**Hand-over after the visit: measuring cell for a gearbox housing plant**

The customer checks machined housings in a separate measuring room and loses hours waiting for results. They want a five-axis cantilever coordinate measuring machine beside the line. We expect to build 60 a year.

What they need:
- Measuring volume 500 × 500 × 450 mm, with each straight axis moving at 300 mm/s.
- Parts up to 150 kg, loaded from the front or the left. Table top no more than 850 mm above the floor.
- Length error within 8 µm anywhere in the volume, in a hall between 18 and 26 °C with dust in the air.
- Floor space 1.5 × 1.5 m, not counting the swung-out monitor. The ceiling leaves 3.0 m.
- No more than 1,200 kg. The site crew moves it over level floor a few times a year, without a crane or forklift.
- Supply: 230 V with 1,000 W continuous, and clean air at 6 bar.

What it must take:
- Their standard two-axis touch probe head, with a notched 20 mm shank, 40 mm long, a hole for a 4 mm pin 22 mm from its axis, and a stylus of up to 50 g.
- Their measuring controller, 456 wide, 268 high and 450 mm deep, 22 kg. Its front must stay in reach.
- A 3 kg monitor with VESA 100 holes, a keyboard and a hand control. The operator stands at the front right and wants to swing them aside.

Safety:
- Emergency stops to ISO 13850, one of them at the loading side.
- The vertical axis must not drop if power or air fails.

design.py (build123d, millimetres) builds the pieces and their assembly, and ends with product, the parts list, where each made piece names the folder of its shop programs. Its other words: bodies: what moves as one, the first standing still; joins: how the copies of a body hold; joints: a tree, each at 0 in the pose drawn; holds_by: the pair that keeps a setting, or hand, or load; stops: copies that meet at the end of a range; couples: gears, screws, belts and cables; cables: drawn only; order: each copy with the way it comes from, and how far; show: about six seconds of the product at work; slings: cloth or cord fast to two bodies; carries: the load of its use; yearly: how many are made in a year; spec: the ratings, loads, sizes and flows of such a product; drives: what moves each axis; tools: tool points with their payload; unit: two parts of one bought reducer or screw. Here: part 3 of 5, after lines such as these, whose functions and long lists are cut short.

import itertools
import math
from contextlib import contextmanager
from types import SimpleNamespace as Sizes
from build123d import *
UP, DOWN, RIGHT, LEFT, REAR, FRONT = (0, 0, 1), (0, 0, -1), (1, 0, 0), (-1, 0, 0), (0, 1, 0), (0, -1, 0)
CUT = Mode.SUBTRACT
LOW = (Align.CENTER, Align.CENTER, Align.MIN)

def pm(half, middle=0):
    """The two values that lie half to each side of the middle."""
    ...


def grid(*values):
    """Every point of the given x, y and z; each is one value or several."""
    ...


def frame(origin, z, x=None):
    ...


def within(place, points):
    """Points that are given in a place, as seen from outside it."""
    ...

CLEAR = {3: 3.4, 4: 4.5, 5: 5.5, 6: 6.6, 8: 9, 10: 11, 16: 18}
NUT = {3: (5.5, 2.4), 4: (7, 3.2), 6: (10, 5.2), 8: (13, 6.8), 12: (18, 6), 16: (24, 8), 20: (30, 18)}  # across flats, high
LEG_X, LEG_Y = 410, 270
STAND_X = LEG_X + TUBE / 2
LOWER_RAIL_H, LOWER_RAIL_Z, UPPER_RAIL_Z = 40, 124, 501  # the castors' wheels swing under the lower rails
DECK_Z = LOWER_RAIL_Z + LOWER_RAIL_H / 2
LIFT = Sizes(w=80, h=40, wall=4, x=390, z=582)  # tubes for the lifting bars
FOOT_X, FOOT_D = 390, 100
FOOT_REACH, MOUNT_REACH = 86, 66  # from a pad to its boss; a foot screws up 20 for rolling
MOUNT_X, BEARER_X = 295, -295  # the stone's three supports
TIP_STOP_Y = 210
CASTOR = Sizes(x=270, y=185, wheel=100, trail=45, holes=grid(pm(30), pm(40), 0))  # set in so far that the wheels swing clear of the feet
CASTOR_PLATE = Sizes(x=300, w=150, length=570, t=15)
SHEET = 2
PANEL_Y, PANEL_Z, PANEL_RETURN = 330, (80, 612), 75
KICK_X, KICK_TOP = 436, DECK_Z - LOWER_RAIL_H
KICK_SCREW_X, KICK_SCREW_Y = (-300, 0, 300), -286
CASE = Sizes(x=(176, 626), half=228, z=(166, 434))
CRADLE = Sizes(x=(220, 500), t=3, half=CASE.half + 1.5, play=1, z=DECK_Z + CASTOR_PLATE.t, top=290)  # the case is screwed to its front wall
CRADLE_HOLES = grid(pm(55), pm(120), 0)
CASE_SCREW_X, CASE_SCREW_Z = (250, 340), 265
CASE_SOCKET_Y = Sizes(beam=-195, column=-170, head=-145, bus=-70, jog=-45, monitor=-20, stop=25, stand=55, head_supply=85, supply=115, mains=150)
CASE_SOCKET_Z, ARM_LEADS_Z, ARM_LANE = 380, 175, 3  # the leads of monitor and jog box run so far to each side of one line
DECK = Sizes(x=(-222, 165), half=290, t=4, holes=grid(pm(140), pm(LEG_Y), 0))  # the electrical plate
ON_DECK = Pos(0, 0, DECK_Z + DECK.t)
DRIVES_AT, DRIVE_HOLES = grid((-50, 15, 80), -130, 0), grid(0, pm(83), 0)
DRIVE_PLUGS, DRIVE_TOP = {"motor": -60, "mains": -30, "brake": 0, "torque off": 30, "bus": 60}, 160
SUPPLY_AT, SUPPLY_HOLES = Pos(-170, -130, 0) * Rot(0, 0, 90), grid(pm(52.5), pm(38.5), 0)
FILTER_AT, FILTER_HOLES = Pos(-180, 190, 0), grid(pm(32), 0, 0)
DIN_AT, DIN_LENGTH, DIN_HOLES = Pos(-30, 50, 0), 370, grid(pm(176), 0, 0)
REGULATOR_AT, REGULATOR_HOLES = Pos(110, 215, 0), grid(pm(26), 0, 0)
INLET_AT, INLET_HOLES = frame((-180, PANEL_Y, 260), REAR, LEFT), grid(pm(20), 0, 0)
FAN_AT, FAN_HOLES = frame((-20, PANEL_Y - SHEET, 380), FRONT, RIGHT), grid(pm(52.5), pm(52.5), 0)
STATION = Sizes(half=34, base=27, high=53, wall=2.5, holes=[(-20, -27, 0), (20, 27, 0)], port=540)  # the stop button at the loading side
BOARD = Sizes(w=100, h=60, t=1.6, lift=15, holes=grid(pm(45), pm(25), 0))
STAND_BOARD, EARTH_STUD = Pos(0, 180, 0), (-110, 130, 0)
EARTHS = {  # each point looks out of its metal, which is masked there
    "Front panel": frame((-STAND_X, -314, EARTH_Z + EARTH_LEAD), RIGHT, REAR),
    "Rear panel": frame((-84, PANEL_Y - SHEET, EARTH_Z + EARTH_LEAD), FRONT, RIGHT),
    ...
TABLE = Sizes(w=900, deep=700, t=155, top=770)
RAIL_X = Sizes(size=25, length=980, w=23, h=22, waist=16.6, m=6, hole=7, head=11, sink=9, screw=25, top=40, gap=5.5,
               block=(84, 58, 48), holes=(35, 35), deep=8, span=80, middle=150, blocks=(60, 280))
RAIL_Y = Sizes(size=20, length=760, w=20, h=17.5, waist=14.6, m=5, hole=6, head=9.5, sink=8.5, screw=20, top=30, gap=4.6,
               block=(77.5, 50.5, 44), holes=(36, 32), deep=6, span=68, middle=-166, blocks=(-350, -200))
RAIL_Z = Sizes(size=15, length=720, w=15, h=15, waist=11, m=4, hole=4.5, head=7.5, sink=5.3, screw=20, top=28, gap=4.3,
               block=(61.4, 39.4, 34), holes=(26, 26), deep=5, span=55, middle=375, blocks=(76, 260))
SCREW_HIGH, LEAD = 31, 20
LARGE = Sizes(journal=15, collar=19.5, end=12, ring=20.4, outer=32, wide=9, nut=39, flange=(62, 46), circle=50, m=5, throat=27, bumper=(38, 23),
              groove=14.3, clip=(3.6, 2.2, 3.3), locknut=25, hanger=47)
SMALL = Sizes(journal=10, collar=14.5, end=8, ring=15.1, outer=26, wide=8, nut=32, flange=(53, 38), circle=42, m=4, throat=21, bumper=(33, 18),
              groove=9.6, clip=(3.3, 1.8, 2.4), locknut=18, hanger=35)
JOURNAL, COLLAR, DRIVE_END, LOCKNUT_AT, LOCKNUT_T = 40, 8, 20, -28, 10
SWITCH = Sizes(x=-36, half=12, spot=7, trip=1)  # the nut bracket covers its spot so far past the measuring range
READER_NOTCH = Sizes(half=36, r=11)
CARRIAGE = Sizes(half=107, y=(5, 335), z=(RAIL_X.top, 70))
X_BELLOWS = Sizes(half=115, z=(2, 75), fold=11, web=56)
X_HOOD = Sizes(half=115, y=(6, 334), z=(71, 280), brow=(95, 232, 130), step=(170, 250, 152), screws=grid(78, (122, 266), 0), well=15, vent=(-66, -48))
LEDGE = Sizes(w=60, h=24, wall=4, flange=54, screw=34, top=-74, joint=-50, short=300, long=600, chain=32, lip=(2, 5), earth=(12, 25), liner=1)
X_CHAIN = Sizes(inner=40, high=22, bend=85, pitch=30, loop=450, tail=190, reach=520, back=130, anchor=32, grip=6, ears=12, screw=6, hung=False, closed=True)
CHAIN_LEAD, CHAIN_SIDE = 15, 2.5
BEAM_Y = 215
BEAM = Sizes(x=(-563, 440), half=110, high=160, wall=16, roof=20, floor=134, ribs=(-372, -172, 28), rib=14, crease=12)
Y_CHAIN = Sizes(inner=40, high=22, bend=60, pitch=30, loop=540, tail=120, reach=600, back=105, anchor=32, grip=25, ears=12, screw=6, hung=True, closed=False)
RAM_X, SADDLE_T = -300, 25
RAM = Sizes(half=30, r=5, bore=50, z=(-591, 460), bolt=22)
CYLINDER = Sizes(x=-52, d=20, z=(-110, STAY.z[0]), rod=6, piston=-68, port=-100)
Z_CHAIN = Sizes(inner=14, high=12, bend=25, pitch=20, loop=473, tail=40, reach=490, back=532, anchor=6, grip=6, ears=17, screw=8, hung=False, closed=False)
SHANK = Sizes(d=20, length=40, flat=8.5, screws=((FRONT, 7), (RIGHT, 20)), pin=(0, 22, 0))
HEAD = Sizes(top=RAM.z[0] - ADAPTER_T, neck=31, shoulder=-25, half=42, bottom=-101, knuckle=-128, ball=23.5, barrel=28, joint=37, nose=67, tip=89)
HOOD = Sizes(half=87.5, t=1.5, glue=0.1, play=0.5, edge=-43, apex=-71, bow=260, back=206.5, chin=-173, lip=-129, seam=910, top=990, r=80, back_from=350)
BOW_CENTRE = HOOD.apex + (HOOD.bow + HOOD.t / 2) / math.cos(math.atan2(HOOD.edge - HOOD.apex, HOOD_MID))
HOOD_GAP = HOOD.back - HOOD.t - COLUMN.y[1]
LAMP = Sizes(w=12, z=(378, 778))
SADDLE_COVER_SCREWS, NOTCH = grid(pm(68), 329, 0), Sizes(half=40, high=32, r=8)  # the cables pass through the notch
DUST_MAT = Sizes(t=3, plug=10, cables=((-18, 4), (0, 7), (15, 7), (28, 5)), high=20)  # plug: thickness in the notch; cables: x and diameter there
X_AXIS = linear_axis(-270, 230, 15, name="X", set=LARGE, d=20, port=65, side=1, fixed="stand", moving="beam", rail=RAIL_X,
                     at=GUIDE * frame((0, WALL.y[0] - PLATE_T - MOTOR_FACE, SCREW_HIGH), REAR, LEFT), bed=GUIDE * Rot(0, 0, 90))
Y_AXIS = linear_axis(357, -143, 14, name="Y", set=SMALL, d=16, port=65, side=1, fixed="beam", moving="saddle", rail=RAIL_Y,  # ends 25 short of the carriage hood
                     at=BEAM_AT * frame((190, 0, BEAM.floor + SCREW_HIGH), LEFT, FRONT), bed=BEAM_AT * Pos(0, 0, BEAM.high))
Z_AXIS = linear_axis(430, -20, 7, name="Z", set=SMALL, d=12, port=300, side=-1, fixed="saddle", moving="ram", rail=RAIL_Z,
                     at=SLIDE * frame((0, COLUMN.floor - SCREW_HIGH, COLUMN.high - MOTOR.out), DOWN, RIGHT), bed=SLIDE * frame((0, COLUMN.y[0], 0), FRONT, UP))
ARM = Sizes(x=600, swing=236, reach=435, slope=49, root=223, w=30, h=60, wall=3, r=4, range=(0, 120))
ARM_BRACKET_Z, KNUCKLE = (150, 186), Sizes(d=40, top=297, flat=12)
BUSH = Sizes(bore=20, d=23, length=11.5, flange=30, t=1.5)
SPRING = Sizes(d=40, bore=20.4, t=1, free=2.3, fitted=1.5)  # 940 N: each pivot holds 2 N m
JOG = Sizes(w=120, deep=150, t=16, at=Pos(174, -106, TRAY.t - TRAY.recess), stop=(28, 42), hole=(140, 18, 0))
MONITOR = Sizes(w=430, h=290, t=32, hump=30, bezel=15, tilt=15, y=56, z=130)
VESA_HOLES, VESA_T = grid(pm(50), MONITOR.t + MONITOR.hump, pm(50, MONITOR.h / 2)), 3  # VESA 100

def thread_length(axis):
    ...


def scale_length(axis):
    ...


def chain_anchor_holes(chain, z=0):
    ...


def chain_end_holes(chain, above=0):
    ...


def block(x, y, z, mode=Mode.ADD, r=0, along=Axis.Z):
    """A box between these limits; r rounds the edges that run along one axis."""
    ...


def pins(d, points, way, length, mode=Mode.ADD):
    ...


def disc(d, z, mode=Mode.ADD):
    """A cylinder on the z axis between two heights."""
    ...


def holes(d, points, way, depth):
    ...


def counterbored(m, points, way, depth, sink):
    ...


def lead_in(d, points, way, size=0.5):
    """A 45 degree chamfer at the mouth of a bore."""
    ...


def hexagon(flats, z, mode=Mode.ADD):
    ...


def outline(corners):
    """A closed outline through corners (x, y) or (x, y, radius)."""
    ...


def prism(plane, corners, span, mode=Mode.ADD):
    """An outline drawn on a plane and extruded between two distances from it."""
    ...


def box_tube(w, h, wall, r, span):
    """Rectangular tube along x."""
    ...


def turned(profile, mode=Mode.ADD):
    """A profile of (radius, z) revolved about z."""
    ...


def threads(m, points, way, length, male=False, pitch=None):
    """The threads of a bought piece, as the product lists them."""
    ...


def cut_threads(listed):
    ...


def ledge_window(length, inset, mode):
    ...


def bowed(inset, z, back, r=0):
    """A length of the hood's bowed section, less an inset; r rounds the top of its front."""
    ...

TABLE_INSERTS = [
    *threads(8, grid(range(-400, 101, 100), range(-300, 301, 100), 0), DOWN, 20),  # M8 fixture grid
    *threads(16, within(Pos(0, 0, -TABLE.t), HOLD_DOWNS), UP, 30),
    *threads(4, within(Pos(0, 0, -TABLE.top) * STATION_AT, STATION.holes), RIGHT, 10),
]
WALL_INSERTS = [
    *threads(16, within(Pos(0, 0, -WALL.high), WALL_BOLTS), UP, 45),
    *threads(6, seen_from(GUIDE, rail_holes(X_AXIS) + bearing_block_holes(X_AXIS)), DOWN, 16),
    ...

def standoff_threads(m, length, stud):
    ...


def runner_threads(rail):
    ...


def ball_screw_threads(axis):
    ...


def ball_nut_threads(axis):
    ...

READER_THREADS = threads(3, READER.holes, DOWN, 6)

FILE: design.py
def make_limit_switch():
    """It senses upward, near its -z end; its lead leaves the other."""
    with BuildPart() as switch:
        block(pm(5), (0, 5), pm(SWITCH.half), r=1.5, along=Axis.Y)
        holes(3.2, [(0, 0, 0)], REAR, 5)
        lead_in(3.2, [(0, 5, 0)], FRONT, 1.76)
    return switch.part


def make_heat_sensor():
    with BuildPart() as sensor:
        block(pm(4), (0, 4.5), pm(10), r=2, along=Axis.Y)
    return sensor.part


CYLINDER_NOSE = threads(16, [(0, 0, CYLINDER.z[1])], UP, 22, male=True, pitch=1.5)
ROD_END = threads(CYLINDER.rod, [(0, 0, RAM.z[1] - 8)], UP, 28, male=True)


def make_cylinder():
    low, high = CYLINDER.z
    with BuildPart() as barrel:
        disc(CYLINDER.d, (low, high))
        disc(16, (high, high + 22))
        pins(9, [(0, 0, CYLINDER.port)], LEFT, CYLINDER.d / 2 + 3)
        disc(16, (low + 6, high - 15), CUT)
        disc(CYLINDER.rod + 0.1, (high - 15, high + 22), CUT)
        holes(2.5, [(0, 0, CYLINDER.port), (0, 0, high - 18)], LEFT, CYLINDER.d)  # inlet and vent
    return barrel.part


def make_piston_rod():
    with BuildPart() as rod:
        disc(CYLINDER.rod, (CYLINDER.piston, ROD_END[0]["to"][2]))
        disc(15.9, (CYLINDER.piston, CYLINDER.piston + 12))
    return rod.part


# ---------------------------------------------------------------- bought pieces: bellows and chains
def make_bellows(size, length, pleats):
    """An open-bottomed pleated cover along y, with a frame at each end."""
    low, top = size.z

    def section(y, inset):
        half, high, t = size.half - inset, top - inset, 1
        return Plane.XZ.offset(-y) * Face(outline([(-half, low), (t - half, low), (t - half, high - t), (half - t, high - t), (half - t, low), (half, low), (half, high), (-half, high)]))

    with BuildPart() as bellows:
        loft([section(2 + (length - 4) * k / (2 * pleats), 0 if k % 2 else size.fold) for k in range(2 * pleats + 1)], ruled=True)
        inner = size.half - size.fold - 2
        for y in (0, length - 2):
            prism(Plane.XZ, [(-size.half, low), (-inner, low), (-inner, size.web), (inner, size.web), (inner, low), (size.half, low), (size.half, top), (-size.half, top)], (-y - 2, -y))
    return bellows.part


def make_skirt():
    """Carries the pleats on along the carriage's side."""
    length, pleats, out = CARRIAGE.y[1] - CARRIAGE.y[0] - 1, 26, X_BELLOWS.half - CARRIAGE.half
    with BuildPart() as skirt:
        folds = [(out if k % 2 else 1, length * (k / (2 * pleats) - 0.5)) for k in range(2 * pleats + 1)]
        prism(Plane.XY, [(0, length / 2), (0, -length / 2), *folds], (X_BELLOWS.z[0], CARRIAGE.z[1] - 0.5))
    return skirt.part


# A chain is its resting links and its travelling links; the bend is drawn riding with the moving end
def make_chain_rest(chain):
    inner, outer = chain.inner / 2 + CHAIN_SIDE + 0.5, chain.inner / 2 + 2 * CHAIN_SIDE + 0.5
    joints = range(chain.pitch, chain.reach - 5, chain.pitch)
    with BuildPart() as links:
        for side in (-1, 1):
            block((side * inner, side * outer), (0, chain.reach), (0, CHAIN_SIDE + chain.high))
        holes(chain.high / 4, grid(-outer, joints, (CHAIN_SIDE + chain.high / 2, CHAIN_SIDE + chain.high)), RIGHT, 2 * outer)
        with Locations(*[(0, y - chain.pitch / 2, 0) for y in joints if y > 160]):
            Box(2 * inner, chain.pitch / 3, 2, align=LOW)
        block(pm(max(outer, chain.ears + 5)), (0, chain.anchor + 6), (0, 2))
        holes(CLEAR[4], chain_anchor_holes(chain), UP, 2)
    return links.part


def chain_end_threads(chain):
    return threads(4, chain_end_holes(chain), DOWN, 5)


def make_chain_run(chain):
    inner, outer, half = chain.inner / 2, chain.inner / 2 + CHAIN_SIDE, chain.high / 2
    low, axis, end = CHAIN_SIDE + half, CHAIN_SIDE + half + chain.bend, chain.loop - chain.back
    high, count = axis + chain.bend, round(math.pi * chain.bend / chain.pitch)
    with BuildPart() as links:
        with BuildSketch(Plane.YZ.offset(inner), Plane.YZ.offset(-outer)):
            with Locations((chain.loop, axis)):
                Circle(chain.bend + half)
                Circle(chain.bend - half, mode=CUT)
                Rectangle(4 * chain.bend, 4 * chain.bend, align=(Align.MAX, Align.CENTER), mode=CUT)
            for z, length in ((low, chain.tail), (high, chain.back)):
                with Locations((chain.loop, z)):
                    Rectangle(length, chain.high, align=(Align.MAX, Align.CENTER))
            with Locations((chain.loop, axis)):
                with PolarLocations(chain.bend, count + 1, -90, 180, endpoint=True):
                    Circle(half / 4, mode=CUT)
        extrude(amount=CHAIN_SIDE)
        bend = [Pos(0, chain.loop, axis) * Rot(180 * (k + 0.5) / count, 0, 0) * Pos(0, 0, -r) for k in range(count) for r in pm(half - 1.8, chain.bend)]
        tail = [Pos(0, y, low + half - 1.8) for y in range(chain.loop - chain.pitch // 2, chain.loop - chain.tail + 5, -chain.pitch)]
        back = [Pos(0, y, z) for y in range(chain.loop - chain.pitch // 2, end + chain.grip + 18, -chain.pitch) for z in pm(half - 1.8, high)]
        with Locations(*bend, *tail, *back):  # crossbars, or the lids of a closed chain
            Box(chain.inner, (0.82 if chain.closed else 0.45) * chain.pitch, 1.6)
        block(pm(max(outer, chain.ears + 5)), (end, end + chain.grip + 6), (high + half - 5, high + half) if chain.hung else (high - half, high - half + 2))
        if chain.hung:
            cut_threads(chain_end_threads(chain))
        else:
            holes(CLEAR[4], chain_end_holes(chain), UP, 2)
    return links.part


def make_tube_plug(w, h, wall, r):
    """Its head lies on z = 0; its ribs go down into the tube."""
    with BuildPart() as plug:  # the ribs are drawn pressed flat
        block(pm(w / 2), pm(h / 2), (0, 2), r=r)
        block(pm(w / 2 - wall), pm(h / 2 - wall), (-12, 0), r=max(r - wall, 1))
        block(pm(w / 2 - wall - 2), pm(h / 2 - wall - 2), (-12, 0), CUT, 2)
    return plug.part


# ---------------------------------------------------------------- bought pieces: probe head
def make_head_body():
    with BuildPart() as body:
        block(pm(HEAD.half), pm(HEAD.half), (HEAD.bottom, HEAD.shoulder), r=8)
        turned([(HEAD.half - 1, HEAD.bottom), (HEAD.half + 20, HEAD.bottom), (HEAD.half + 20, HEAD.bottom + 6)], CUT)
        block(pm(HEAD.neck), pm(HEAD.neck), (HEAD.shoulder, 0), r=6)
        disc(SHANK.d - 0.02, (0, SHANK.length))
        for way, z in SHANK.screws:
            with Locations(frame(Vector(way) * SHANK.flat + (0, 0, z), way, UP)):
                Box(6, SHANK.d, SHANK.d, align=LOW, mode=CUT)
        holes(4.02, [SHANK.pin], DOWN, 6)
        disc(12, (SHANK.length, SHANK.length + 10))  # socket
        disc(30.2, (HEAD.bottom, HEAD.bottom + 10), CUT)
        disc(60.2, (HEAD.bottom + 9.9, HEAD.bottom + 50.1), CUT)
    return body.part


def make_head_yoke():
    """Turns about z; its origin is the middle of the knuckle."""
    under, slot = HEAD.bottom - HEAD.knuckle, HEAD.barrel / 2 + 0.6
    with BuildPart() as yoke:
        Sphere(HEAD.ball, rotation=(90, 0, 0))
        block(pm(8), pm(slot + 4), (0, under - 0.5), r=3)
        holes(2 * HEAD.ball + 0.6, [(0, -slot, 0)], REAR, 2 * slot)
        holes(10.1, [(0, -slot - 4, 0)], REAR, 2 * slot + 8)
        disc(30, (under - 2, under + 10))
        disc(60, (under + 10, under + 50))
    return yoke.part


def make_head_knuckle():
    """Tilts about y; the probe points along -x."""
    half = HEAD.barrel / 2 + 0.5
    with BuildPart() as knuckle:
        Sphere(HEAD.ball, rotation=(90, 0, 0))
        block(pm(HEAD.ball + 1), pm(half), pm(HEAD.ball + 1), Mode.INTERSECT)
        pins(10, [(0, -half - 4, 0)], REAR, 2 * half + 8)
        pins(HEAD.barrel, [(0, 0, 0)], LEFT, HEAD.joint)
    return knuckle.part


STYLUS_SEAT = threads(2, [(0, 0, HEAD.nose)], DOWN, 5)  # M2 stylus thread


def make_probe_module():
    with BuildPart() as module:
        disc(HEAD.barrel, (HEAD.joint, HEAD.nose))
        chamfer(module.edges().filter_by(GeomType.CIRCLE), 1)
        cut_threads(STYLUS_SEAT)
    return module.part


def make_stylus():
    length = HEAD.tip - HEAD.nose
    with BuildPart() as stylus:
        turned([(0, -3), (1, -3), (1, 0), (2, 0), (2, 4), (1, 7), (1, length - 1), (0, length - 1)])
        with Locations((0, 0, length)):
            Sphere(2)
    return stylus.part


# ---------------------------------------------------------------- bought pieces: feet, castors, pivots
FOOT_STUD = threads(20, [(0, 0, 40)], UP, 78, male=True)


def make_foot():
    r = FOOT_D / 2
    with BuildPart() as foot:
        turned([(0, 0), (r - 6, 0), (r - 6, 8), (r, 8), (r, 16, 3), (16, 27), (0, 27)])
        hexagon(24, (27, 40))
        disc(20, (40, FOOT_STUD[0]["to"][2]))
    return foot.part


AXLE_Z = CASTOR.wheel / 2 + 1 - DECK_Z  # the wheels hang 1 clear when the feet are down


def make_castor_head():
    with BuildPart() as head:
        block(pm(42.5), pm(50), (-6, 0), r=8)
        holes(CLEAR[8], CASTOR.holes, DOWN, 6)
        turned([(0, -6), (37, -6), (37, -16), (10, -16), (10, -29), (15, -29), (15, -33), (0, -33)])  # race and kingpin
    return head.part


def make_castor_fork():
    with BuildPart() as fork:
        disc(74, (-26, -16.05))
        prism(Plane.XZ, [(-30, -26), (CASTOR.trail - 18, AXLE_Z - 16, 2), (CASTOR.trail + 18, AXLE_Z - 16, 2), (CASTOR.trail + 18, AXLE_Z + 26), (34, -26)], pm(26))
        disc(60, (-34, -26))
        block(pm(CASTOR.wheel), pm(21), (-DECK_Z, -34), CUT)
        disc(20.1, (-34, 0), CUT)
        disc(31, (-34, -28.95), CUT)
        pins(12, [(CASTOR.trail, -26, AXLE_Z)], REAR, 52)
        pins(24, grid(CASTOR.trail, (-31, 26), AXLE_Z), REAR, 5)
    return fork.part


def make_castor_wheel():
    with BuildPart() as wheel:
        disc(CASTOR.wheel, pm(18))
        fillet(wheel.edges().filter_by(GeomType.CIRCLE), 4)
        disc(30, pm(20.8))
        disc(12.1, pm(21), CUT)
    return wheel.part


def make_bush():
    """Its flange lies on z = 0."""
    with BuildPart() as bush:
        disc(BUSH.flange, (0, BUSH.t))
        disc(BUSH.d, (BUSH.t - BUSH.length, 0))
        disc(BUSH.bore, pm(BUSH.length), CUT)
    return bush.part


def make_disc_spring():
    inner, outer = SPRING.bore / 2, SPRING.d / 2
    with BuildPart() as spring:
        turned([(outer, 0), (outer, SPRING.t), (inner, SPRING.fitted), (inner, SPRING.fitted - SPRING.t)])
    return spring.part


def make_grommet(hole, wall):
    r = hole / 2
    with BuildPart() as grommet:  # its ribs are drawn pressed flat
        turned([(r - 1, -2), (r + 2, -2), (r + 2, 0), (r, 0), (r, wall - 0.5), (r - 0.5, wall), (r - 2, wall)])
    return grommet.part


def make_edge_trim():
    """Along x; the sheet's edge lies on z = 0."""
    with BuildPart() as trim:
        block(pm(NOTCH.half - NOTCH.r), pm(2.5), (-2, 7), r=1.5, along=Axis.X)
        block(pm(NOTCH.half), pm(HOOD.t / 2), (0, 7), CUT)
    return trim.part


def make_carriage_mat():
    """Over the vent and the screws' wells in the carriage hood's roof."""
    with BuildPart() as mat:
        block((X_HOOD.vent[0] - 6, X_HOOD.screws[0][0] + X_HOOD.well + 6), pm(BEAM.half + 5, BEAM_Y), (X_HOOD.z[1], X_HOOD.z[1] + DUST_MAT.t), r=3)
    return mat.part


def make_vent_mat():
    """Inside the hood's back, over its vents."""
    inside = HOOD.back - HOOD.t
    with BuildPart() as mat:
        block(pm(50), (inside - DUST_MAT.t, inside), (772, 868))
    return mat.part


def make_notch_mat():
    """Fills the notch round the cables, and the read head's notch in the saddle below it."""
    half, high, y = NOTCH.half, NOTCH.high, pm(DUST_MAT.plug / 2)
    with BuildPart() as mat:  # the slit that runs down from each cable is left out
        prism(Plane.XZ, [(-half, 0), (half, 0), (half, high, NOTCH.r), (-half, high, NOTCH.r)], y)
        block(pm(READER_NOTCH.half - 0.5, sum(RAIL_Y.blocks) / 2 - RAM_X), y, (-SADDLE_T, 0))
        block(pm(half - NOTCH.r), pm(2.5), (high - 2, high), CUT)  # clears the edge trim
        for x, d in DUST_MAT.cables:
            holes(d, [(x, y[0], DUST_MAT.high)], REAR, DUST_MAT.plug)
    return mat.part


def make_window_liner(length):
    with BuildPart() as liner:
        ledge_window(length, 0, Mode.ADD)
        ledge_window(length, LEDGE.liner, CUT)
    return liner.part


def make_cord_grip():
    """Stuck on y = 0; two leads pass along x."""
    with BuildPart() as grip:
        block(pm(8), (-1, 0), pm(8))
        block(pm(5), (-8.5, 0), pm(7), r=1, along=Axis.X)
        holes(5, grid(-5, -4.5, pm(ARM_LANE)), RIGHT, 10)
    return grip.part


DUCT = Sizes(x=(60, 530), w=22, h=16)


def make_arm_duct():
    with BuildPart() as duct:
        box_tube(DUCT.w, DUCT.h, 1.5, 3, DUCT.x)
        with Locations(*grid(range(DUCT.x[0] + 15, DUCT.x[1], 15), 0, -DUCT.h / 2)):
            Box(4, DUCT.w, DUCT.h - 5, align=LOW, mode=CUT)
    return duct.part


# ---------------------------------------------------------------- bought pieces: electrics
CASE_THREADS = [t for side in (-1, 1) for t in threads(5, grid(CASE_SCREW_X, side * CASE.half, CASE_SCREW_Z), (0, -side, 0), 10)]


def make_controller():
    (back, face), (low, high), half = CASE.x, CASE.z, CASE.half
    seam = (face - 2, face)
    with BuildPart() as case:
        block(CASE.x, pm(half), CASE.z)
        for y in pm(half - 5):
            block((face, face + 3), pm(5, y), CASE.z)  # the front's side trims
        for y in pm(half - 30):
            block((CRADLE.x[0], CRADLE.x[1]), pm(10, y), (CRADLE.z + CRADLE.t, low))  # skids
        for z in (188, 319, 363, 406):  # drawers
            block(seam, pm(half - 10), pm(1.5, z), CUT)
        for y, z in (((-100, half - 10), pm(1, 286)), ((-100, half - 10), pm(1, 279)), (pm(1.5, -100), (188, 287)), ((10 - half, -120), pm(1, 247)), (pm(1, -120), (188, 248))):  # door and flap
            block(seam, y, z, CUT)
        pins(20, [(face, 70, 255)], RIGHT, 4)  # lock
        block((face + 4, face + 10), pm(2, 70), pm(9, 255))
        pins(16, grid(back, list(vars(CASE_SOCKET_Y).values()), CASE_SOCKET_Z), LEFT, 8)
        cut_threads(CASE_THREADS)
    return case.part


def make_servo_drive():
    with BuildPart() as drive:
        block(pm(22), pm(90), (0, 4), r=3)
        block(pm(22), pm(75), (4, 150))
        for x in (-18, -12, -6):
            block(pm(1.5, x), pm(75), (8, 90), CUT)  # heat sink
        for y in DRIVE_PLUGS.values():
            block(pm(9), pm(12, y), (150, DRIVE_TOP), r=2)
        holes(CLEAR[4], DRIVE_HOLES, UP, 4)
    return drive.part


SUPPLY_THREADS = threads(3, SUPPLY_HOLES, UP, 5)


def make_power_supply():
    with BuildPart() as supply:
        block(pm(64.5), pm(48.5), (0, 30))
        block((47.5, 64.5), pm(48.5), (18, 30), CUT)
        holes(5, grid(range(-50, 31, 16), range(-32, 33, 16), 30), DOWN, 2)
        cut_threads(SUPPLY_THREADS)
    return supply.part


def make_mains_filter():
    with BuildPart() as can:
        block(pm(38), pm(10), (0, 2), r=4)
        block(pm(25), pm(35), (0, 40), r=3)
        holes(CLEAR[4], FILTER_HOLES, UP, 2)
    return can.part


def make_earth_lug():
    with BuildPart() as lug:
        disc(8, (0, 1))
        block(pm(2), (-10, 0), (0, 1))
        pins(4.5, [(0, -8, 2.3)], FRONT, 7)
        disc(4.3, (0, 1), CUT)
    return lug.part


def make_din_rail():
    """EN 60715 top hat, 35 x 7.5."""
    with BuildPart() as rail:
        block(pm(DIN_LENGTH / 2), pm(13.5), (0, 7.5))
        block(pm(DIN_LENGTH / 2), pm(17.5), (6.5, 7.5))
        block(pm(DIN_LENGTH / 2), pm(12.5), (1, 7.5), CUT)
        holes(CLEAR[4], DIN_HOLES, UP, 1)
    return rail.part


DIN_TOP = 55  # height of the terminals


def make_din_device(width, high):
    with BuildPart() as device:
        block(pm(width / 2), pm(42), (4, DIN_TOP))
        block(pm(width / 2), pm(20), (DIN_TOP, high))
        block(pm(width), pm(17.5), (6.5, 7.5), CUT)
        block(pm(width), pm(17), (4, 6.5), CUT)  # its claws snap under the rail's lips
    return device.part


def make_regulator():
    with BuildPart() as regulator:
        block(pm(32), pm(12), (0, 2), r=4)
        block(pm(18), pm(18), (2, 45), r=4)
        pins(12, [(0, -26, 25)], REAR, 52)
        turned([(0, 45), (16, 45), (12, 70), (4, 70), (4, 76), (13, 76), (13, 90), (0, 90)])
        holes(CLEAR[4], REGULATOR_HOLES, UP, 2)
    return regulator.part


def make_air_inlet():
    with BuildPart() as fitting:
        hexagon(17, (0, 6))
        disc(12, (-18, 14))
        disc(4, (-18, 14), CUT)
    return fitting.part


def make_mains_inlet():
    with BuildPart() as inlet:
        block(pm(15.5), pm(25.75), (0, 3), r=2)
        block(pm(25), pm(6), (0, 3), r=4)
        block(pm(13.5), pm(23.5), (-24, 0), r=2)
        block(pm(12), pm(8, -13.5), (-14, 3), CUT, 3)
        block(pm(10), pm(6, 14), (3, 6.5), r=1)  # rocker
        for x in (-7, 0, 7):
            block(pm(0.4, x), pm(2.4), (-32, -24))
        holes(CLEAR[3], INLET_HOLES, UP, 3)
    return inlet.part


FAN_FLANGE = 4


def make_fan():
    with BuildPart() as fan:  # frame and rotor are one solid
        for z in (0, 25 - FAN_FLANGE):
            block(pm(60), pm(60), (z, z + FAN_FLANGE), r=6)
        disc(119.6, (0, 25))
        disc(115.6, (0, 25), CUT)
        disc(42, (2, 25))
        block(pm(59), pm(3), (22, 25))
        with Locations(*[Rot(0, 0, k * 360 / 7) * Pos(37, 0, 11) * Rot(30, 0, 0) for k in range(7)]):
            Box(37, 24, 1.5)
        holes(4.3, FAN_HOLES, UP, 25)
    return fan.part


def make_stop_station():
    with BuildPart() as box:
        block(pm(STATION.half), pm(STATION.half), (0, STATION.high), r=6)
        pins(22, [(0, -STATION.half, STATION.base / 2)], FRONT, 14)  # M20 gland
        counterbored(4, within(Pos(0, 0, STATION.high), STATION.holes), DOWN, STATION.high, STATION.high - STATION.wall)
    return box.part


def make_stop_button(d, high):
    with BuildPart() as button:
        turned([(0, 0), (0.37 * d, 0), (0.37 * d, high / 4), (d / 4, high / 4), (d / 4, high / 2), (d / 2, high / 2), (d / 2, high, d / 5), (0, high)])
    return button.part

def make_jog_box():
    with BuildPart() as box:
        block(pm(JOG.w / 2), pm(JOG.deep / 2), (0, JOG.t), r=10)
        fillet(box.edges().group_by(Axis.Z)[-1], 3)
        with Locations((0, -30, JOG.t)):  # joystick
            Cone(15, 5, 8, align=LOW)
            Cylinder(5, 20, align=LOW)
        pins(18, [(-JOG.stop[0], JOG.stop[1], JOG.t)], UP, 2)  # reset button
        pins(16, [(-JOG.stop[0], 8, JOG.t)], UP, 8)  # speed knob
    return box.part


def make_light_strip():
    with BuildPart() as strip:
        add(bowed(HOOD.t, (LAMP.z[0] - 8, LAMP.z[1] + 8), HOOD.edge))
        block(pm(LAMP.w), (HOOD.apex, HOOD.edge - 7), (LAMP.z[0] - 8, LAMP.z[1] + 8), Mode.INTERSECT)
        block(pm(LAMP.w / 2 - 0.3), (BOW_CENTRE - HOOD.bow - HOOD.t - 0.5, HOOD.edge - 8), (LAMP.z[0] + 0.3, LAMP.z[1] - 0.3))
    return strip.part


VESA_THREADS = threads(4, VESA_HOLES, FRONT, 10)


def make_monitor():
    """Its origin is the middle of the lower front edge; the screen looks along -y."""
    with BuildPart() as monitor:
        block(pm(MONITOR.w / 2), (3, MONITOR.t), (0, MONITOR.h), r=3, along=Axis.Y)
        block(pm(MONITOR.w / 2 - MONITOR.bezel), (1.5, 3), (MONITOR.bezel, MONITOR.h - MONITOR.bezel))
        block(pm(110), (MONITOR.t, MONITOR.t + MONITOR.hump), pm(80, MONITOR.h / 2), r=20, along=Axis.Y)
        cut_threads(VESA_THREADS)
    return monitor.part


def make_monitor_bezel():
    with BuildPart() as bezel:
        block(pm(MONITOR.w / 2), (0, 3), (0, MONITOR.h), r=3, along=Axis.Y)
        block(pm(MONITOR.w / 2 - MONITOR.bezel), (0, 3), (MONITOR.bezel, MONITOR.h - MONITOR.bezel), CUT)
    return bezel.part


def make_keyboard():
    with BuildPart() as keyboard:
        block(pm(170), pm(65), (0, 9), r=8)
        with Locations((0, 0, 9)):
            with GridLocations(19, 19, 17, 6):
                Box(16, 16, 3, align=LOW)
        block((-84, 8), pm(8, -47.5), (9, 12))
    return keyboard.part


# ---------------------------------------------------------------- list of pieces
STEEL, STRONG_STEEL, TOUGH_STEEL, STEEL_SHEET = "mild steel S235", "structural steel S355", "alloy steel 42CrMo4", "steel DC01"
ALLOY, PROFILE, ALLOY_SHEET = "aluminium 6061-T6", "aluminium 6063-T6", "aluminium 5052-H32"
GREY, WHITE, BLACK, GRANITE = "#505050 paint", "white paint", "black paint", "#3b3c39 granite"
CASTOR_UNIT = "heavy swivel castor, top plate 100 x 85, 100 x 36 cast nylon, 700 kg"
SERVO_400 = "AC servo motor 60 flange, 230 V 400 W, 1.27 N m, 3000 rpm, with encoder"
SERVO_200 = "AC servo motor 60 flange, 230 V 200 W, 0.64 N m, 3000 rpm, with encoder"
SERVO_BRAKED = SERVO_200 + " and 24 V spring-applied brake 1.3 N m"
CYLINDER_UNIT = "low-friction round air cylinder 16 x 480, 80 N at 4 bar"
HEAD_UNIT = "five-axis touch probe head, two servo motors 24 V with encoders, 0.45 N m"
MONITOR_UNIT = "monitor 19 inch, USB-C 20 V 20 W, VESA 100"
STATION_UNIT = "surface-mounted stop box with screw wells and M20 gland, latching 40 mm mushroom, 2 NC"
JOG_UNIT = "jog box 24 V with joystick, speed knob, reset button and emergency stop button, 2 NC"


def made(material, finish):
    return {"material": material, "finish": finish}


def bought(what, material, finish, grams, threaded=None, **more):
    return {"bought": what, "material": material, "finish": finish, "grams": grams, **({"threads": threaded} if threaded else {}), **more}


def guide_unit(rail):
    return f"profile rail {rail.size} with two preloaded carriages, {rail.length} long"


def screw_unit(axis):
    return f"ball screw and nut {axis.d} x {LEAD}, thread {thread_length(axis) - COLLAR} long, with collar"


def chain_unit(chain):
    return f"{'closed' if chain.closed else 'open'} energy chain {chain.inner} x {chain.high}, bend radius {chain.bend}, with end brackets and strain-relief combs"


def scale_unit(axis):
    return f"self-adhesive steel tape scale for {axis.name}, 20 um pitch, home mark, {scale_length(axis)} long"


PIECES = {
    "Leg": made(STEEL, GREY),
    "Lower rail": made(STEEL, GREY),
    "Upper rail": made(STEEL, GREY),
    "Bearer": made(STEEL, GREY),
    "Lifting tube": made(STEEL, GREY),
    "Foot boss": made(STEEL, GREY),
    "Castor plate": made(STEEL, GREY),
    "Kick plate": made(STEEL_SHEET, WHITE),
    "Front panel": made(STEEL_SHEET, GREY),
    "Rear panel": made(STEEL_SHEET, GREY),
    "Right panel": made(STEEL_SHEET, GREY),
    "Left panel": made(STEEL_SHEET, GREY),
    "Cradle": made(STEEL_SHEET, WHITE),
    "Electrical plate": made("galvanised steel DX51D", "zinc steel"),
    "Cabinet roof": made("galvanised steel DX51D", "zinc steel"),
    "Roof mat": made("foam", "grey foam"),
    "Axis board": made("FR4", "green plastic"),
    "Large bearing block": made(ALLOY, "aluminium"),
    "Small bearing block": made(ALLOY, "aluminium"),
    "Large bearing cap": made(STEEL, "blackened steel"),
    "Small bearing cap": made(STEEL, "blackened steel"),
    "Large spacer": made("steel C45", "blackened steel"),
    "Small spacer": made("steel C45", "blackened steel"),
    "Large bumper": made("rubber NBR", "black rubber"),
    "Small bumper": made("rubber NBR", "black rubber"),
    "Large nut bracket": made(ALLOY, "aluminium"),
    "Small nut bracket": made(ALLOY, "aluminium"),
    "Nut shim": made("stainless steel 304", "bright steel"),
    "Large hanger": made(PROFILE, "aluminium"),
    "Small hanger": made(PROFILE, "aluminium"),
    "Beam bar": made(STEEL, "blackened steel"),
    "Column bar": made(STEEL, "blackened steel"),
    "Front plate": made(ALLOY, "aluminium"),
    "Rear plate": made(ALLOY, "aluminium"),
    "Front cap": made(STEEL_SHEET, GREY),
    "Front cap nose": made(STEEL_SHEET, GREY),
    "Rear cap": made(STEEL_SHEET, GREY),
    "Rear cap nose": made(STEEL_SHEET, GREY),
    "Cap collar": made(STEEL_SHEET, GREY),
    "Short ledge": made(PROFILE, GREY),
    "Long ledge": made(PROFILE, GREY),
    "Carriage": made(ALLOY, "aluminium"),
    "Carriage hood": made(STEEL_SHEET, WHITE),
    "Right gable": made(STEEL_SHEET, WHITE),
    "Left gable": made(STEEL_SHEET, WHITE),
    "Wedge top": made(STEEL_SHEET, WHITE),
    "Wedge wall": made(STEEL_SHEET, WHITE),
    "Hood tab": made(STEEL_SHEET, WHITE),
    "Tow angle": made(PROFILE, BLACK),
    "Beam": made("aluminium A356", GREY),
    "Beam plug": made(ALLOY, GREY),
    "Bellows strip": made(PROFILE, GREY),
    "Y motor plate": made(ALLOY, "aluminium"),
    "Beam cap": made("PA12", GREY),
    "Bellows anchor": made("PA12", GREY),
    "Saddle": made(ALLOY, "black anodised aluminium"),
    "Column": made(ALLOY, "aluminium"),
    "Gusset": made(ALLOY, "aluminium"),
    "Z motor plate": made(ALLOY, "aluminium"),
    "Slider": made(ALLOY, "aluminium"),
    "Ram": made(ALLOY, "#555555 anodised aluminium"),
    "Ram bracket": made(ALLOY, "aluminium"),
    "Cylinder stay": made(ALLOY, "aluminium"),
    "Chain stay": made(ALLOY, "aluminium"),
    "Head adapter": made(ALLOY, WHITE),
    "Hood front": made(ALLOY_SHEET, BLACK),
    "Hood back": made(ALLOY_SHEET, BLACK),
    "Hood crown": made("PA12", BLACK),
    "Hood chin": made("PA12", "#1c1c1c paint"),
    "Ram wiper": made("felt", "grey felt"),
    "Right hood side": made("ABS", "white plastic"),
    "Left hood side": made("ABS", "white plastic"),
    "Right cheek": made("ABS", "#505050 plastic"),
    "Left cheek": made("ABS", "#505050 plastic"),
    "Saddle cover": made(ALLOY_SHEET, GREY),
    "Hood lug": made("galvanised steel DX51D", "zinc steel"),
    "Hood batten": made(PROFILE, "aluminium"),
    "Arm bracket": made(STRONG_STEEL, GREY),
    "Arm knuckle": made(TOUGH_STEEL, GREY),
    "Arm tube": made(STEEL, GREY),
    "Arm sleeve": made(TOUGH_STEEL, GREY),
    "Tray pin": made(TOUGH_STEEL, GREY),
    "Stop disc": made("wear steel 450 HB", "blackened steel"),
    "Tray carrier": made(STRONG_STEEL, GREY),
    "Monitor post": made(STEEL, GREY),
    "Monitor plate": made(STEEL, GREY),
    "Tray": made("acetal (POM)", "white plastic"),
    "Granite table": bought("granite surface plate 900 x 700 x 155, grade 00, with inserts", "granite", GRANITE, 294000, TABLE_INSERTS),
    "Granite wall": bought("granite guide wall 1000 x 560 x 220, grade 00, with inserts", "granite", GRANITE, 246000, WALL_INSERTS),
    "Levelling foot": bought("levelling foot M20 x 78, base 100, rubber pad, 1500 kg", "steel", "#b4b8dc paint", 900, FOOT_STUD),
    "Table mount": bought("damping pad 100 on a jack screw M20 x 78, 1500 kg", "steel", "zinc steel", 900, FOOT_STUD),
    "Castor head": bought(CASTOR_UNIT, "steel", WHITE, 700),
    "Castor fork": bought(CASTOR_UNIT, "steel", WHITE, 800),
    "Castor wheel": bought(CASTOR_UNIT, "PA6", "white plastic", 330),
    "Lifting tube plug": bought("ribbed plug for tube 80 x 40", "LDPE", "#505050 plastic", 12),
    "Ledge plug": bought("ribbed plug for tube 60 x 24", "LDPE", "#505050 plastic", 6),
    "X rail": bought(guide_unit(RAIL_X), "bearing steel", "ground steel", 3150),
    "X runner": bought(guide_unit(RAIL_X), "bearing steel", "ground steel", 510, runner_threads(RAIL_X)),
    "Y rail": bought(guide_unit(RAIL_Y), "bearing steel", "ground steel", 1680),
    "Y runner": bought(guide_unit(RAIL_Y), "bearing steel", "ground steel", 300, runner_threads(RAIL_Y)),
    "Z rail": bought(guide_unit(RAIL_Z), "bearing steel", "ground steel", 1040),
    "Z runner": bought(guide_unit(RAIL_Z), "bearing steel", "ground steel", 180, runner_threads(RAIL_Z)),
    "X ball screw": bought(screw_unit(X_AXIS), "bearing steel", "bright steel", 1390, ball_screw_threads(X_AXIS)),
    "X ball nut": bought(screw_unit(X_AXIS), "bearing steel", "grey steel", 380, ball_nut_threads(X_AXIS)),
    "Y ball screw": bought(screw_unit(Y_AXIS), "bearing steel", "bright steel", 870, ball_screw_threads(Y_AXIS)),
    "Y ball nut": bought(screw_unit(Y_AXIS), "bearing steel", "grey steel", 270, ball_nut_threads(Y_AXIS)),
    "Z ball screw": bought(screw_unit(Z_AXIS), "bearing steel", "bright steel", 470, ball_screw_threads(Z_AXIS)),
    "Z ball nut": bought(screw_unit(Z_AXIS), "bearing steel", "grey steel", 290, ball_nut_threads(Z_AXIS)),
    "Grease nipple": bought("flush grease nipple DIN 3405 A M6", "steel", "zinc steel", 2, threads(6, [(0, 0, 0)], DOWN, 6, male=True)),
    "Bearing 7002 inner": bought("angular contact ball bearing 7002, 15 x 32 x 9", "bearing steel", "ground steel", 10),
    "Bearing 7002 outer": bought("angular contact ball bearing 7002, 15 x 32 x 9", "bearing steel", "ground steel", 21),
    "Bearing 7000 inner": bought("angular contact ball bearing 7000, 10 x 26 x 8", "bearing steel", "ground steel", 6),
    "Bearing 7000 outer": bought("angular contact ball bearing 7000, 10 x 26 x 8", "bearing steel", "ground steel", 13),
    "Bearing 6002 inner": {"bought": "BEARING 6002"},
    "Bearing 6002 outer": {"bought": "BEARING 6002"},
    "Bearing 6000 inner": {"bought": "BEARING 6000"},
    "Bearing 6000 outer": {"bought": "BEARING 6000"},
    "Large locknut": bought("self-locking bearing locknut M15 x 1", "steel", "blackened steel", 22, threads(LARGE.journal, [(0, 0, 0)], UP, LOCKNUT_T, pitch=1)),
    "Small locknut": bought("self-locking bearing locknut M10 x 1", "steel", "blackened steel", 12, threads(SMALL.journal, [(0, 0, 0)], UP, LOCKNUT_T, pitch=1)),
    "Large circlip": bought("shaft circlip DIN 471 15 x 1, groove 14.3 x 1.1", "spring steel", "blackened spring steel", 0.7),
    "Small circlip": bought("shaft circlip DIN 471 10 x 1, groove 9.6 x 1.1", "spring steel", "blackened spring steel", 0.4),
    "Large coupling": bought("disc coupling with clamp hubs 34 x 35, bores 14 and 12, 6 N m", "aluminium", "aluminium", 65),
    "Small coupling": bought("disc coupling with clamp hubs 34 x 35, bores 14 and 8, 6 N m", "aluminium", "aluminium", 68),
    "X motor": bought(SERVO_400, "aluminium", BLACK, 1000),
    "X rotor": bought(SERVO_400, "steel", "bright steel", 450),
    "Y motor": bought(SERVO_200, "aluminium", BLACK, 700),
    "Y rotor": bought(SERVO_200, "steel", "bright steel", 320),
    "Z motor": bought(SERVO_BRAKED, "aluminium", BLACK, 1100),
    "Z rotor": bought(SERVO_BRAKED, "steel", "bright steel", 400),
    "Motor pulley": bought("timing pulley HTD 5M, 24 teeth, 9 mm belt, clamp hub, bore 14", "aluminium", "aluminium", 42),
    "Screw pulley": bought("timing pulley HTD 5M, 24 teeth, 9 mm belt, clamp hub, bore 8", "aluminium", "aluminium", 48),
    "Z belt": bought("timing belt round-tooth 5 mm, 9 wide, endless, 320 long, 64 teeth", "rubber", "black rubber", 11, flexible=True),
    "X scale": bought(scale_unit(X_AXIS), "stainless steel", "gold", 8),
    "Y scale": bought(scale_unit(Y_AXIS), "stainless steel", "gold", 8),
    "Z scale": bought(scale_unit(Z_AXIS), "stainless steel", "gold", 7),
    "Read head": bought("optical encoder read head 0.1 um, RS-422 outputs, screened lead, 5 V 100 mA", "aluminium", BLACK, 10, READER_THREADS),
    "Limit switch": bought("flat inductive proximity sensor 24 V, 2 mm on any metal, NPN, normally closed", "PBT", "orange plastic", 4),
    "Temperature sensor": bought("surface thermistor 10k, 0.1 K", "aluminium", "blue plastic", 2),
    "Balance cylinder": bought(CYLINDER_UNIT, "stainless steel", "bright steel", 330, CYLINDER_NOSE),
    "Piston rod": bought(CYLINDER_UNIT, "stainless steel", "chrome", 130, ROD_END),
    "Front bellows": bought("pleated way cover 230 x 73, 30 pleats, 65 to 610 long", "fabric", "black fabric", 260),
    "Rear bellows": bought("pleated way cover 230 x 73, 31 pleats, 67 to 630 long", "fabric", "black fabric", 260),
    "Outer bellows": bought("pleated way cover 214 x 24, 25 pleats, 55 to 600 long", "fabric", "black fabric", 170),
    "Inner bellows": bought("pleated way cover 214 x 24, 26 pleats, 57 to 620 long", "fabric", "black fabric", 180),
    "Carriage skirt": bought("pleated apron 329 x 68, self-adhesive", "fabric", "black fabric", 40),
    "X chain rest": bought(chain_unit(X_CHAIN), "PA6", "black plastic", 200),
    "X chain run": bought(chain_unit(X_CHAIN), "PA6", "black plastic", 180),
    "Y chain rest": bought(chain_unit(Y_CHAIN), "PA6", "black plastic", 220),
    "Y chain run": bought(chain_unit(Y_CHAIN), "PA6", "black plastic", 130, chain_end_threads(Y_CHAIN)),
    "Z chain rest": bought(chain_unit(Z_CHAIN), "PA6", "black plastic", 50),
    "Z chain run": bought(chain_unit(Z_CHAIN), "PA6", "black plastic", 60),
    "Head body": bought(HEAD_UNIT, "aluminium", BLACK, 560),
    "Head yoke": bought(HEAD_UNIT, "aluminium", BLACK, 180),
    "Head knuckle": bought(HEAD_UNIT, "steel", BLACK, 70),  # only the seat that the magnet holds on is steel
    "Probe module": bought("touch-trigger probe module with magnet, M2", "steel", BLACK, 20, STYLUS_SEAT),
    "Stylus": bought("stylus M2, ruby ball 4, 22 long", "stainless steel", "blackened steel", 1, threads(2, [(0, 0, 0)], DOWN, 3, male=True)),
    "Light strip": bought("LED light bar 24 V 2 W, cyan, 400 long", "acrylic", "#30e0e8 plastic", 70),
    "Pivot bush": bought("flanged composite bush 20 x 23 x 11.5, flange 30", "steel", "grey steel", 12),
    "Thrust washer": bought("hard shim ring DIN 988 20 x 28 x 1", "steel", "bright steel", 2.3),
    "Disc spring": bought(f"Belleville spring washer 40 x 20.4 x 1, free height {SPRING.free}, 940 N at {SPRING.fitted}", "spring steel", "blackened spring steel", 7.3),
    "Large washer": bought("wide washer for M6, 6.4 x 18 x 1.6", "steel", "blackened steel", 2.8),
    "Arm duct": bought("slotted cable duct 22 x 16, self-adhesive, 470 long", "PVC", "#2a2a2a plastic", 60),
    "Monitor": bought(MONITOR_UNIT, "ABS", "black plastic", 2900, VESA_THREADS),
    "Monitor bezel": bought(MONITOR_UNIT, "ABS", "#e4e4e4 plastic", 70),
    "Keyboard": bought("wireless keyboard 340 x 130", "ABS", "black plastic", 420),
    "Controller": bought("6U measuring controller with computer, RS-422 counters and head driver, 230 V 250 W", "steel", GREY, 22000, CASE_THREADS),
    "Servo drive": bought("servo amplifier 230 V 400 W, 2.8 A, 8.4 A peak, with two-channel safe torque off and brake output", "aluminium", "#30343a plastic", 950),
    "Power supply": bought("enclosed power supply 24 V 108 W, 4.5 A, 129 x 97 x 30", "aluminium", "aluminium", 340, SUPPLY_THREADS),
    "Mains filter": bought("mains filter 250 V 10 A", "steel", "zinc steel", 250),
    "Earth stud": {"bought": "ISO7380 M4x12"},
    "Panel stud": {"bought": "STUD M4x10", "finish": "zinc steel"},
    "Earth lock washer": bought("serrated lock washer DIN 6798 A 4.3", "spring steel", "zinc steel", 0.2),
    "Earth lug": bought("crimped ring lug for M4, protective earth", "copper", "tin", 1),
    "Earth nut": {"bought": "ISO4032 M4"},
    "Grommet": bought("push-in cable grommet for a 16 mm hole, bore 12", "rubber", "black rubber", 1),
    "Sensor grommet": bought("push-in cable grommet for a 20 mm hole, bore 16", "rubber", "black rubber", 2),
    "Chain grommet": bought("push-in cable grommet for a 40 mm hole, bore 36", "rubber", "black rubber", 5),
    "Edge trim": bought("self-adhesive edge trim for 1.5 sheet, 64 long", "rubber", "black rubber", 2),
    "Carriage dust mat": bought("filter mat 230 x 171 x 3, with hook-and-loop tape", "foam", "grey foam", 6),
    "Vent dust mat": bought("filter mat 100 x 96 x 3, with hook-and-loop tape", "foam", "grey foam", 2),
    "Notch dust mat": bought("filter foam 10 thick, cut to shape and slit for four cables, with hook-and-loop tape", "foam", "grey foam", 2),
    "Short liner": bought("self-adhesive edge strip 4 x 1, 130 long", "rubber", "black rubber", 1),
    "Long liner": bought("self-adhesive edge strip 4 x 1, 255 long", "rubber", "black rubber", 1.5),
    "Cord grip": bought("self-adhesive cord grip for two 5 mm leads", "PA6", "black plastic", 1),
    "DIN rail": bought("top-hat rail EN 60715 35 x 7.5, 370 long", "steel", "zinc steel", 125),
    "Breaker": bought("two-pole circuit breaker C10, 230 V, with clip for DIN rail", "PA6", "white plastic", 230),
    "Terminal block": bought("distribution terminal block L, N, PE, 250 V 24 A, with clip for DIN rail", "PA6", "grey plastic", 110),
    "Earth terminal": bought("protective earth terminal block, eight ways, with clip for DIN rail", "PA6", "green plastic", 90),
    "Supply terminal": bought("fused distribution terminal block 24 V, with clip for DIN rail", "PA6", "blue plastic", 90),
    "Contactor": bought("four-pole contactor 230 V 12 A with mirror contact, coil 24 V, with clip for DIN rail", "PA6", "dark grey plastic", 340),
    "Safety relay": bought("two-channel safety relay 24 V with monitored reset and delayed contacts, with clip for DIN rail", "PA6", "yellow plastic", 300),
    "Air regulator": bought("precision relieving air regulator 0.1 to 8 bar, for 4 mm hose", "aluminium", "grey plastic", 150),
    "Air inlet": bought("push-in bulkhead fitting M12 for 4 mm hose", "brass", "nickel", 20, threads(12, [(0, 0, 0)], DOWN, 18, male=True)),
    "Mains inlet": bought("IEC appliance inlet with switch and fuse, C14, 10 A, screwed", "PA6", "black plastic", 30),
    "Fan": bought("cabinet fan 24 V 4 W, 120 square, 25 deep, holes 4.3 at 105", "PBT", "black plastic", 170),
    "Stop station": bought(STATION_UNIT, "ABS", "yellow plastic", 111),
    "Stop button": bought(STATION_UNIT, "PA6", "red plastic", 28),
    "Jog box": bought(JOG_UNIT, "ABS", "white plastic", 300),
    "Jog stop button": bought(JOG_UNIT, "PA6", "red plastic", 12),
    "Board standoff": bought(f"brass spacer bolt M3, {BOARD.lift} long, male and female", "brass", "brass", 3, standoff_threads(3, BOARD.lift, 6)),
    "Hood standoff": bought("male-female hexagon standoff M5 x 70 + 8, 10 across flats, steel", "steel", "zinc steel", 46, standoff_threads(5, HOOD_GAP, 8)),
    "Nut M20": {"bought": "ISO4032 M20"},
    "Nut M16": {"bought": "ISO4035 M16x1.5"},
    "Nut M12": {"bought": "ISO4035 M12"},
    "Nut M8": {"bought": "ISO4032 M8"},
    "Nut M6": {"bought": "ISO4032 M6"},
    "Lock nut M4": {"bought": "ISO10511 M4"},
    "Lock nut M3": {"bought": "ISO10511 M3"},
    "Wall dowel": {"bought": "ISO2338 16x60"},
    "Beam dowel": {"bought": "ISO2338 8x30"},
    "Slide dowel": {"bought": "ISO2338 6x16"},
    "Head dowel": {"bought": "ISO2338 4x12"},
    "Washer M10": {"bought": "ISO7089 M10"},
    "Stone washer": bought("thick washer DIN 7349 17 x 40 x 6", "steel", "zinc steel", 48),
    "Rubber washer": bought("rubber washer 17 x 40 x 10, 70 Shore A", "rubber", "black rubber", 13),
}
for title, entry in PIECES.items():
    if "bought" not in entry:
        entry["folder"] = title.lower().replace(" ", "_")

# ---------------------------------------------------------------- where each copy stands, in the order of assembly
PLACES, BODIES, JOINS, ORDER, STOPS = {}, {"stand": []}, [], [], []
BENCHES = [ORDER]
STANDARDS = {"Cap": "ISO4762", "Button": "ISO7380", "Sunk": "ISO10642", "Set": "ISO4026"}


def copy_of(piece, body, *places):
    """Adds copies of a piece to a body, and gives their names."""
    known = PLACES.setdefault(piece, [])
    names = [f"{piece}-{len(known) + k + 1}" for k in range(len(places))]
    known += places
    BODIES.setdefault(body, []).extend(names)
    return names


def step(names, way=UP, travel=100, **more):
    """The next step of assembly: these copies come from that way."""
    BENCHES[-1].append({"put": names, "from": list(way), "travel": travel, **more} if BENCHES[-1] else {"put": names})
    return names


def by_path(*moves):
    """The last step goes by these moves, from its place outward."""
    BENCHES[-1][-1] = {"put": BENCHES[-1][-1]["put"], "path": [list(move) for move in moves]}


def fit(piece, body, places, way=UP, travel=100, **more):
    return step(copy_of(piece, body, *(places if isinstance(places, list) else [places])), way, travel, **more)


def screws(kind, m, length, body, points, way, well=0, **more):
    """Screws whose heads bear at these points, at the bottom of a well if there is one, and look that way."""
    piece = f"{kind} screw M{m}x{length}"  # those of the guides, drives and pivots are set with medium thread locker
    PIECES[piece] = {"bought": f"{STANDARDS[kind]} M{m}x{length}", "finish": "blackened steel"}
    return fit(piece, body, [frame(p, way) for p in points], way, length + well + 4, **more)


def join(names, others, how):
    """Joins each copy to its fellow in the second list, or all to a single one."""
    JOINS.extend([a, b, how] for a, b in zip(names, itertools.cycle(others)))


@contextmanager
def group(name, way=UP, travel=100):
    """What is fitted inside is built on a bench, and then comes in as one."""
    BENCHES.append([])
    yield
    steps = BENCHES.pop()
    BENCHES[-1].append({"group": name, "steps": steps})
    step(["@" + name], way, travel)


def toward(place, way):
    return within(Location((0, 0, 0), place.orientation), [way])[0]


def raised(points, way, distance):
    return within(Pos(Vector(way) * distance), points)


HERE, HALF_TURN, QUARTER_TURN = Pos(0, 0, 0), Rot(0, 0, 180), Rot(0, 0, 90)
MOUNTS = [*grid(MOUNT_X, pm(LEG_Y), TABLE.top - TABLE.t), (BEARER_X, 0, TABLE.top - TABLE.t)]
CASTORS = [Pos(x, y, DECK_Z) * (HERE if x > 0 else HALF_TURN) for x, y in grid(pm(CASTOR.x), pm(CASTOR.y))]
AXLE_AT = frame((CASTOR.trail, 0, AXLE_Z), REAR)


def fit_stand():
    feet = [(x, y, 0) for y in pm(LEG_Y) for x in pm(FOOT_X)]
    lower = fit("Lower rail", "stand", [turn * Pos(0, -LEG_Y, LOWER_RAIL_Z) for turn in (HERE, HALF_TURN)])
    bosses = fit("Foot boss", "stand", [Pos(x, y, FOOT_REACH) for x, y, _ in feet], DOWN, 60)
    join(bosses, sorted(lower * 2), "weld")  # all welds of the stand are MAG
    plates = fit("Castor plate", "stand", [turn * Pos(CASTOR_PLATE.x, 0, DECK_Z) for turn in (HALF_TURN, HERE)])
    join(sorted(plates * 2), lower, "weld")
    legs = fit("Leg", "stand", [Pos(x, y, DECK_Z) * (HERE if x > 0 else HALF_TURN) for x, y in grid(pm(LEG_X), pm(LEG_Y))])
    join(legs, lower, "weld")
    upper = fit("Upper rail", "stand", [Pos(0, y, UPPER_RAIL_Z) for y in pm(LEG_Y)], UP, 120)
    join(legs, upper, "weld")
    bearer = fit("Bearer", "stand", Pos(BEARER_X, 0, UPPER_RAIL_Z) * QUARTER_TURN)
    join(upper, bearer, "weld")
    join(fit("Foot boss", "stand", [frame(p, DOWN) for p in raised(MOUNTS, DOWN, MOUNT_REACH)]), upper + bearer, "weld")
    tubes = fit("Lifting tube", "stand", [Pos(x, 0, LIFT.z) * QUARTER_TURN for x in pm(LIFT.x)])
    join(legs, sorted(tubes * 2), "weld")
    join(fit("Arm bracket", "stand", Pos(ARM.x, -LEG_Y, ARM_BRACKET_Z[0]), RIGHT), [legs[2]], "weld")
    for way in (FRONT, REAR):
        join(fit("Lifting tube plug", "stand", [frame((x, way[1] * (PANEL_Y - SHEET), LIFT.z), way, RIGHT) for x in pm(LIFT.x)], way, 30), tubes, "press")
    fit("Kick plate", "stand", [HERE, HALF_TURN], DOWN, 30)
    screws("Button", 5, 8, "stand", grid(KICK_SCREW_X, pm(KICK_SCREW_Y), KICK_TOP - SHEET), DOWN)
    for k, at in enumerate(CASTORS, 1):
        step(copy_of("Castor head", "stand", at) + copy_of("Castor fork", f"fork {k}", at) + copy_of("Castor wheel", f"wheel {k}", at * AXLE_AT), DOWN)
    screws("Cap", 8, 20, "stand", [p for at in CASTORS for p in within(at * Pos(0, 0, -6), CASTOR.holes)], DOWN)
    for name, points, way, come, reach in (("Levelling foot", feet, UP, DOWN, FOOT_REACH), ("Table mount", MOUNTS, DOWN, UP, MOUNT_REACH)):
        for k, p in enumerate(points):
            with group(f"{name.lower()} {k + 1}", come):
                fit(name, "stand", frame(p, way))
                fit("Nut M20", "stand", frame(p, way) * Pos(0, 0, reach - NUT[20][1]), way)
    for k, p in enumerate(grid(-LIFT.x, pm(TIP_STOP_Y), LIFT.z + LIFT.h / 2)):  # locked just clear of the stone
        with group(f"anti-tip stop {k + 1}", UP, 40):
            screws("Button", 8, 20, "stand", raised([p], UP, 8), UP)
            fit("Nut M8", "stand", Pos(*p), DOWN, 30)


def fit_board(body, at):
    out = toward(at, UP)
    fit("Board standoff", body, [at * Pos(*p) for p in BOARD.holes], out, 20)
    fit("Axis board", body, at * Pos(0, 0, BOARD.lift), out, 40)
    screws("Button", 3, 6, body, within(at * Pos(0, 0, BOARD.lift + BOARD.t), BOARD.holes), out)


DIN_X = {"Breaker": [-150], "Terminal block": [-85], "Earth terminal": [-39], "Contactor": [5, 52], "Safety relay": [99], "Supply terminal": [144]}


def fit_lug(at, nut=True):
    for piece, z in (("Earth lock washer", 0), ("Earth lug", 0.5), ("Earth nut", 1.5))[:2 + nut]:
        fit(piece, "stand", at * Pos(0, 0, z), toward(at, UP), 20)


def fit_earthed(piece, at, t=SHEET):
    """A sheet with its own earth stud."""
    sheet = fit(piece, "stand", at)
    join(fit("Panel stud", "stand", EARTHS[piece] * Pos(0, 0, -t), toward(EARTHS[piece], DOWN), 20), sheet, "press")
    fit_lug(EARTHS[piece])
    return sheet


def fit_electrics():
    with group("electrical plate", UP, 20):
        fit("Electrical plate", "stand", ON_DECK)
        fit("Power supply", "stand", ON_DECK * SUPPLY_AT)
        screws("Button", 3, 8, "stand", within(ON_DECK * SUPPLY_AT * Pos(0, 0, -DECK.t), SUPPLY_HOLES), DOWN)
        for piece, places, pattern, foot in (("Servo drive", [Pos(*p) for p in DRIVES_AT], DRIVE_HOLES, 4), ("Mains filter", [FILTER_AT], FILTER_HOLES, 2),
                                             ("Air regulator", [REGULATOR_AT], REGULATOR_HOLES, 2), ("DIN rail", [DIN_AT], DIN_HOLES, 1)):
            for at in places:
                fit(piece, "stand", ON_DECK * at)
                screws("Button", 4, 8 if foot > 2 else 6, "stand", within(ON_DECK * at * Pos(0, 0, foot), pattern), UP)
        earth = ON_DECK * Pos(*EARTH_STUD)
        fit("Earth stud", "stand", earth * frame((0, 0, -DECK.t), DOWN), DOWN, 20)
        fit_lug(earth)
        for piece, stations in DIN_X.items():
            join(fit(piece, "stand", [ON_DECK * DIN_AT * Pos(x, 0, 0) for x in stations]), ["DIN rail-1"], "snap")
        fit_board("stand", ON_DECK * STAND_BOARD)
    by_path((0, 0, 20), (0, 650, 0))
    for side in (-1, 1):
        screws("Button", 5, 10, "stand", within(ON_DECK, [p for p in DECK.holes if p[1] * side > 0]), UP)
        by_path((0, 0, 20), (0, 100 * side, 0))
    fit_lug(EARTHS["Castor plate"], nut=False)
    screws("Button", 4, 8, "stand", within(EARTHS["Castor plate"], [(0, 0, 1.5)]), UP)
    with group("cradle", RIGHT, 300):
        cradle = fit_earthed("Cradle", HERE, CRADLE.t)
        join(fit("Cord grip", "stand", [Pos(x, -CASE.half - CRADLE.t, ARM_LEADS_Z) for x in (CRADLE.x[0] + 12, STAND_X + 16)], FRONT, 20), cradle, "glue")
    screws("Button", 6, 12, "stand", within(Pos(CASTOR_PLATE.x, 0, CRADLE.z + CRADLE.t), CRADLE_HOLES), UP)
    fit("Controller", "stand", HERE, RIGHT, 480)
    screws("Button", 5, 10, "stand", grid(CASE_SCREW_X, -CASE.half - CRADLE.t, CASE_SCREW_Z), FRONT)
